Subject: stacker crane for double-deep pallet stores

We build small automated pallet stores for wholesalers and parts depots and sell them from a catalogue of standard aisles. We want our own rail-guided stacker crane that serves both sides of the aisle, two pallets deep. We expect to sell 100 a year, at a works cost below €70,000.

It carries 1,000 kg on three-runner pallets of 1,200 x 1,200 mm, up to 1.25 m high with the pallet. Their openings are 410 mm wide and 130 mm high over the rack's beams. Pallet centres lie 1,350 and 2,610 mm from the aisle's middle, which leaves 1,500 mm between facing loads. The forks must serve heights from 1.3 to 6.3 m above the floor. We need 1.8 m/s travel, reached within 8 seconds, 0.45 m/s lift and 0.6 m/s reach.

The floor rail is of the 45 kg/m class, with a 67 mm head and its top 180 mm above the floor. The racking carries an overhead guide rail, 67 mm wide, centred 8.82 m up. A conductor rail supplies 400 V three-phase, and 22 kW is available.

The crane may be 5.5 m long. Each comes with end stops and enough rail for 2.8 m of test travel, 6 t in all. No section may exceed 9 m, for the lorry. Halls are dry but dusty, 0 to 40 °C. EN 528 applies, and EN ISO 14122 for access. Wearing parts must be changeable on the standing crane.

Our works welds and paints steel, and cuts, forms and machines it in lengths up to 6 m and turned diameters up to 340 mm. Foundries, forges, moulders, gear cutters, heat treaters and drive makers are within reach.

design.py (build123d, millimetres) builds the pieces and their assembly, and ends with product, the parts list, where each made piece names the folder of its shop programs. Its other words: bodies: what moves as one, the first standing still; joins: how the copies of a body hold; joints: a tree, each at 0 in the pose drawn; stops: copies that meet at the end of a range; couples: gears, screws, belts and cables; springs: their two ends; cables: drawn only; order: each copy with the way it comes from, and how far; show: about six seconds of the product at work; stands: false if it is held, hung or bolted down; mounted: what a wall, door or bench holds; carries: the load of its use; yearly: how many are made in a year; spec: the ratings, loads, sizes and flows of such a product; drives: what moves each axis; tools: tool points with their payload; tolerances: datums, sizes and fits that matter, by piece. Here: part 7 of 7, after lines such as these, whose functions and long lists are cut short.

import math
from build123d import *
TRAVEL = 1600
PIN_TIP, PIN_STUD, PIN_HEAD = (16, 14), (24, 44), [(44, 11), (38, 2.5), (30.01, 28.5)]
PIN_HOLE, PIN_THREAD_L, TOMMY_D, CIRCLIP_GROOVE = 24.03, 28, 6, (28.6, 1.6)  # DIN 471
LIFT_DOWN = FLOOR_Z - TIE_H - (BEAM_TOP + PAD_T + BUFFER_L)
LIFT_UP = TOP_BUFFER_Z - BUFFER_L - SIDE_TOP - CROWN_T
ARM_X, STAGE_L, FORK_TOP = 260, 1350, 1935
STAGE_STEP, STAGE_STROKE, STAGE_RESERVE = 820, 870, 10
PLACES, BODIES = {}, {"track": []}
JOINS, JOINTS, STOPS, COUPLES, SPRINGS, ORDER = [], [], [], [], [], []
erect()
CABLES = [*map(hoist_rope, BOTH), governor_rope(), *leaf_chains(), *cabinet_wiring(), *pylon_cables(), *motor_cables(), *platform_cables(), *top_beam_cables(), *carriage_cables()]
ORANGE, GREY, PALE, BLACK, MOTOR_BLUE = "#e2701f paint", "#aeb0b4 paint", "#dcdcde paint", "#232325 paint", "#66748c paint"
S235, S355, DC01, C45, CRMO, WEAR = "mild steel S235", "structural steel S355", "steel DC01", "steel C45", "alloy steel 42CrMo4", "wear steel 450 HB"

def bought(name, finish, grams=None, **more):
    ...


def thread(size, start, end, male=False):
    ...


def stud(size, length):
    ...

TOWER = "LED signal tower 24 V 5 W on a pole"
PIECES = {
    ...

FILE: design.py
    "Earth stud": bought("weld-on earth stud M6 with ring lug, serrated lock washer and nut", "steel", 12, material=S235),
    **{name: bought("weld-on self-closing spring hinge 100", GREY, material=S235) for name in ("Gate hinge", "Gate hinge leaf")},
    "Gate knob": bought("knob 25, M6", "black plastic", 25, threads=stud(6, 14)),

    "Mesh panel": bought("welded wire mesh 50x50x3", GREY, 4600, material=S235),
    "Tower pole": bought(TOWER, "white plastic", 300, threads=stud(6, 14)),
    "Green lamp": bought(TOWER, "#58b030 plastic", 60),
    "Amber lamp": bought(TOWER, "#f0d030 plastic", 60),
    "Red lamp": bought(TOWER, "#d02818 plastic", 60),
    "Pallet": bought("three-runner pallet 1200x1200", "pine", 27000, material="pine", prop=True),
    "Carton": bought("empty pallet carton 1200x1200x1120", "#cfa768 paint", material="card", prop=True),
}
for stem in ("Roller pin", "Side roller pin"):
    PIECES[stem]["threads"] = [thread(PIN_STUD[0], (0, 0, -PIN_STUD[1]), (0, 0, PIN_THREAD_L - PIN_STUD[1]), True)]

product = {
    "name": "Twin-mast pallet stacker crane",
    "yearly": 100,
    "pieces": PIECES,
    "bodies": BODIES,
    "joins": JOINS,
    "joints": JOINTS,
    "couples": COUPLES,
    "springs": SPRINGS,
    "stops": [
        *STOPS,
        {"joint": "travel", "at": TRAVEL, "between": ["End buffer-1", "End stop plunger-1"]},
        {"joint": "travel", "at": -TRAVEL, "between": ["End buffer-2", "End stop plunger-2"]},
        {"joint": "lift", "at": -LIFT_DOWN, "between": ["Tie beam-2", "Lift buffer-1"]},
        {"joint": "lift", "at": LIFT_UP, "between": ["Crown plate-1", "Top buffer-1"]},
    ],
    # Travel: 36 Nm x 13 x 0.95 on a 170 radius. Lift: 98 Nm x 24.5 x 0.94 on a 160 radius, two falls, 0.95 for the sheaves.
    # Forks: 7.3 Nm x 35 x 0.92 on a 52 radius, at the lower stage; the tines move three times as fast.
    "drives": [
        {"joint": "travel", "by": ["Travel gearmotor-1", "Travel hollow shaft-1"], "rated": 2600, "peak": 4700, "speed": 2000, "brake": True},
        {"joint": "lift", "by": ["Hoist gearmotor-1", "Hoist shaft-1"], "rated": 26800, "peak": 40000, "speed": 500, "brake": True},
        {"joint": "forks", "by": ["Fork gearmotor-1", "Fork motor shaft-1"], "rated": 4500, "peak": 5700, "speed": 222, "brake": True},
    ],
    "tools": [{"on": "Tine-1", "at": [0, -3 * STAGE_STEP, FORK_TOP], "payload_kg": 1000}],
    "carries": [{"on": ["Tine-1", "Tine-2"], "newtons": 9810}],
    # 400 V 3~ and earth, 45 A: conductor rail > current collector > 4 x 16 mm2 > terminal strip > lockable isolator > main breaker 63 A
    #   > two contactors in series > a breaker for each inverter: travel 20 A, hoist 40 A, forks 6.3 A.
    #   Earth goes on to studs on the cabinet, both doors and the mast, and to each motor.
    #   Travel motor 11 A (16 peak): travel inverter, 2.5 mm2 through the bottom beam. Hoist motor 29 A (44 peak): hoist inverter,
    #   6 mm2 the same way and up the far mast. Fork motor 2.6 A: fork inverter, 1.5 mm2 through the cable chain.
    #   Each encoder has a cable of its own to its inverter; the travel and hoist inverters brake into the resistors on the roof.
    # 24 V, 20 A: main breaker > control breaker > power supply > fuse module > PLC, safety controller and terminal strip.
    #   Brakes (1.3, 2.2 and 0.9 A): safety controller > relay board, switched by each inverter > two cores of its motor's cable.
    #   The board cuts each coil on the DC side against a 48 V clamp, so that the brake bites in about 0.06 s.
    #   PLC: data link, signal tower, load cells, and through the sensor board two each of fork centre, load height, load overhang and
    #   bay occupied, load present and rack position. Fan: terminal strip.
    #   The PLC also limits the inverters' power, so that the crane's whole draw stays within 22 kW.
    # Stop circuit, two channels, each switch on a cable of its own: four stop buttons, gate, governor, its tension weight, rope overload,
    #   lift and travel limit switches > safety controller, which drops both contactors, the inverters' torque and the brakes' supply.
    "cables": CABLES,
    # Every screw and nut gets threadlocker. Each weldment is finished and painted before anything is screwed or pressed to it,
    # though the order lists its fittings among its pieces
    "order": ORDER,
    # Their dowel holes are reamed through both pieces, once the bar or plate is lined up and screwed tight.
    "tolerances": {"together": [["Guide bar", "Guide bar seat"], ["Roller plate", "Upright"]]},
    "show": [
        {"move": {"lift": 100}, "seconds": 0.5},
        {"move": {"forks": STAGE_STEP}, "seconds": 1.2},
        {"move": {"travel": 1400, "lift": 3600}, "seconds": 2},
        {"move": {"forks": STAGE_STEP + STAGE_STROKE}, "seconds": 1.2},
        {"move": {"forks": STAGE_STEP}, "seconds": 1},
        {"move": {"travel": -600, "lift": 0}, "seconds": 2},
    ],
    "stands": False,
    "mounted": [f"Rail chair-{k + 1}" for k in range(len(PLACES["Rail chair"]))],
    "spec": {"grams": 5155000, "volts": 400, "watts": 22000},
}
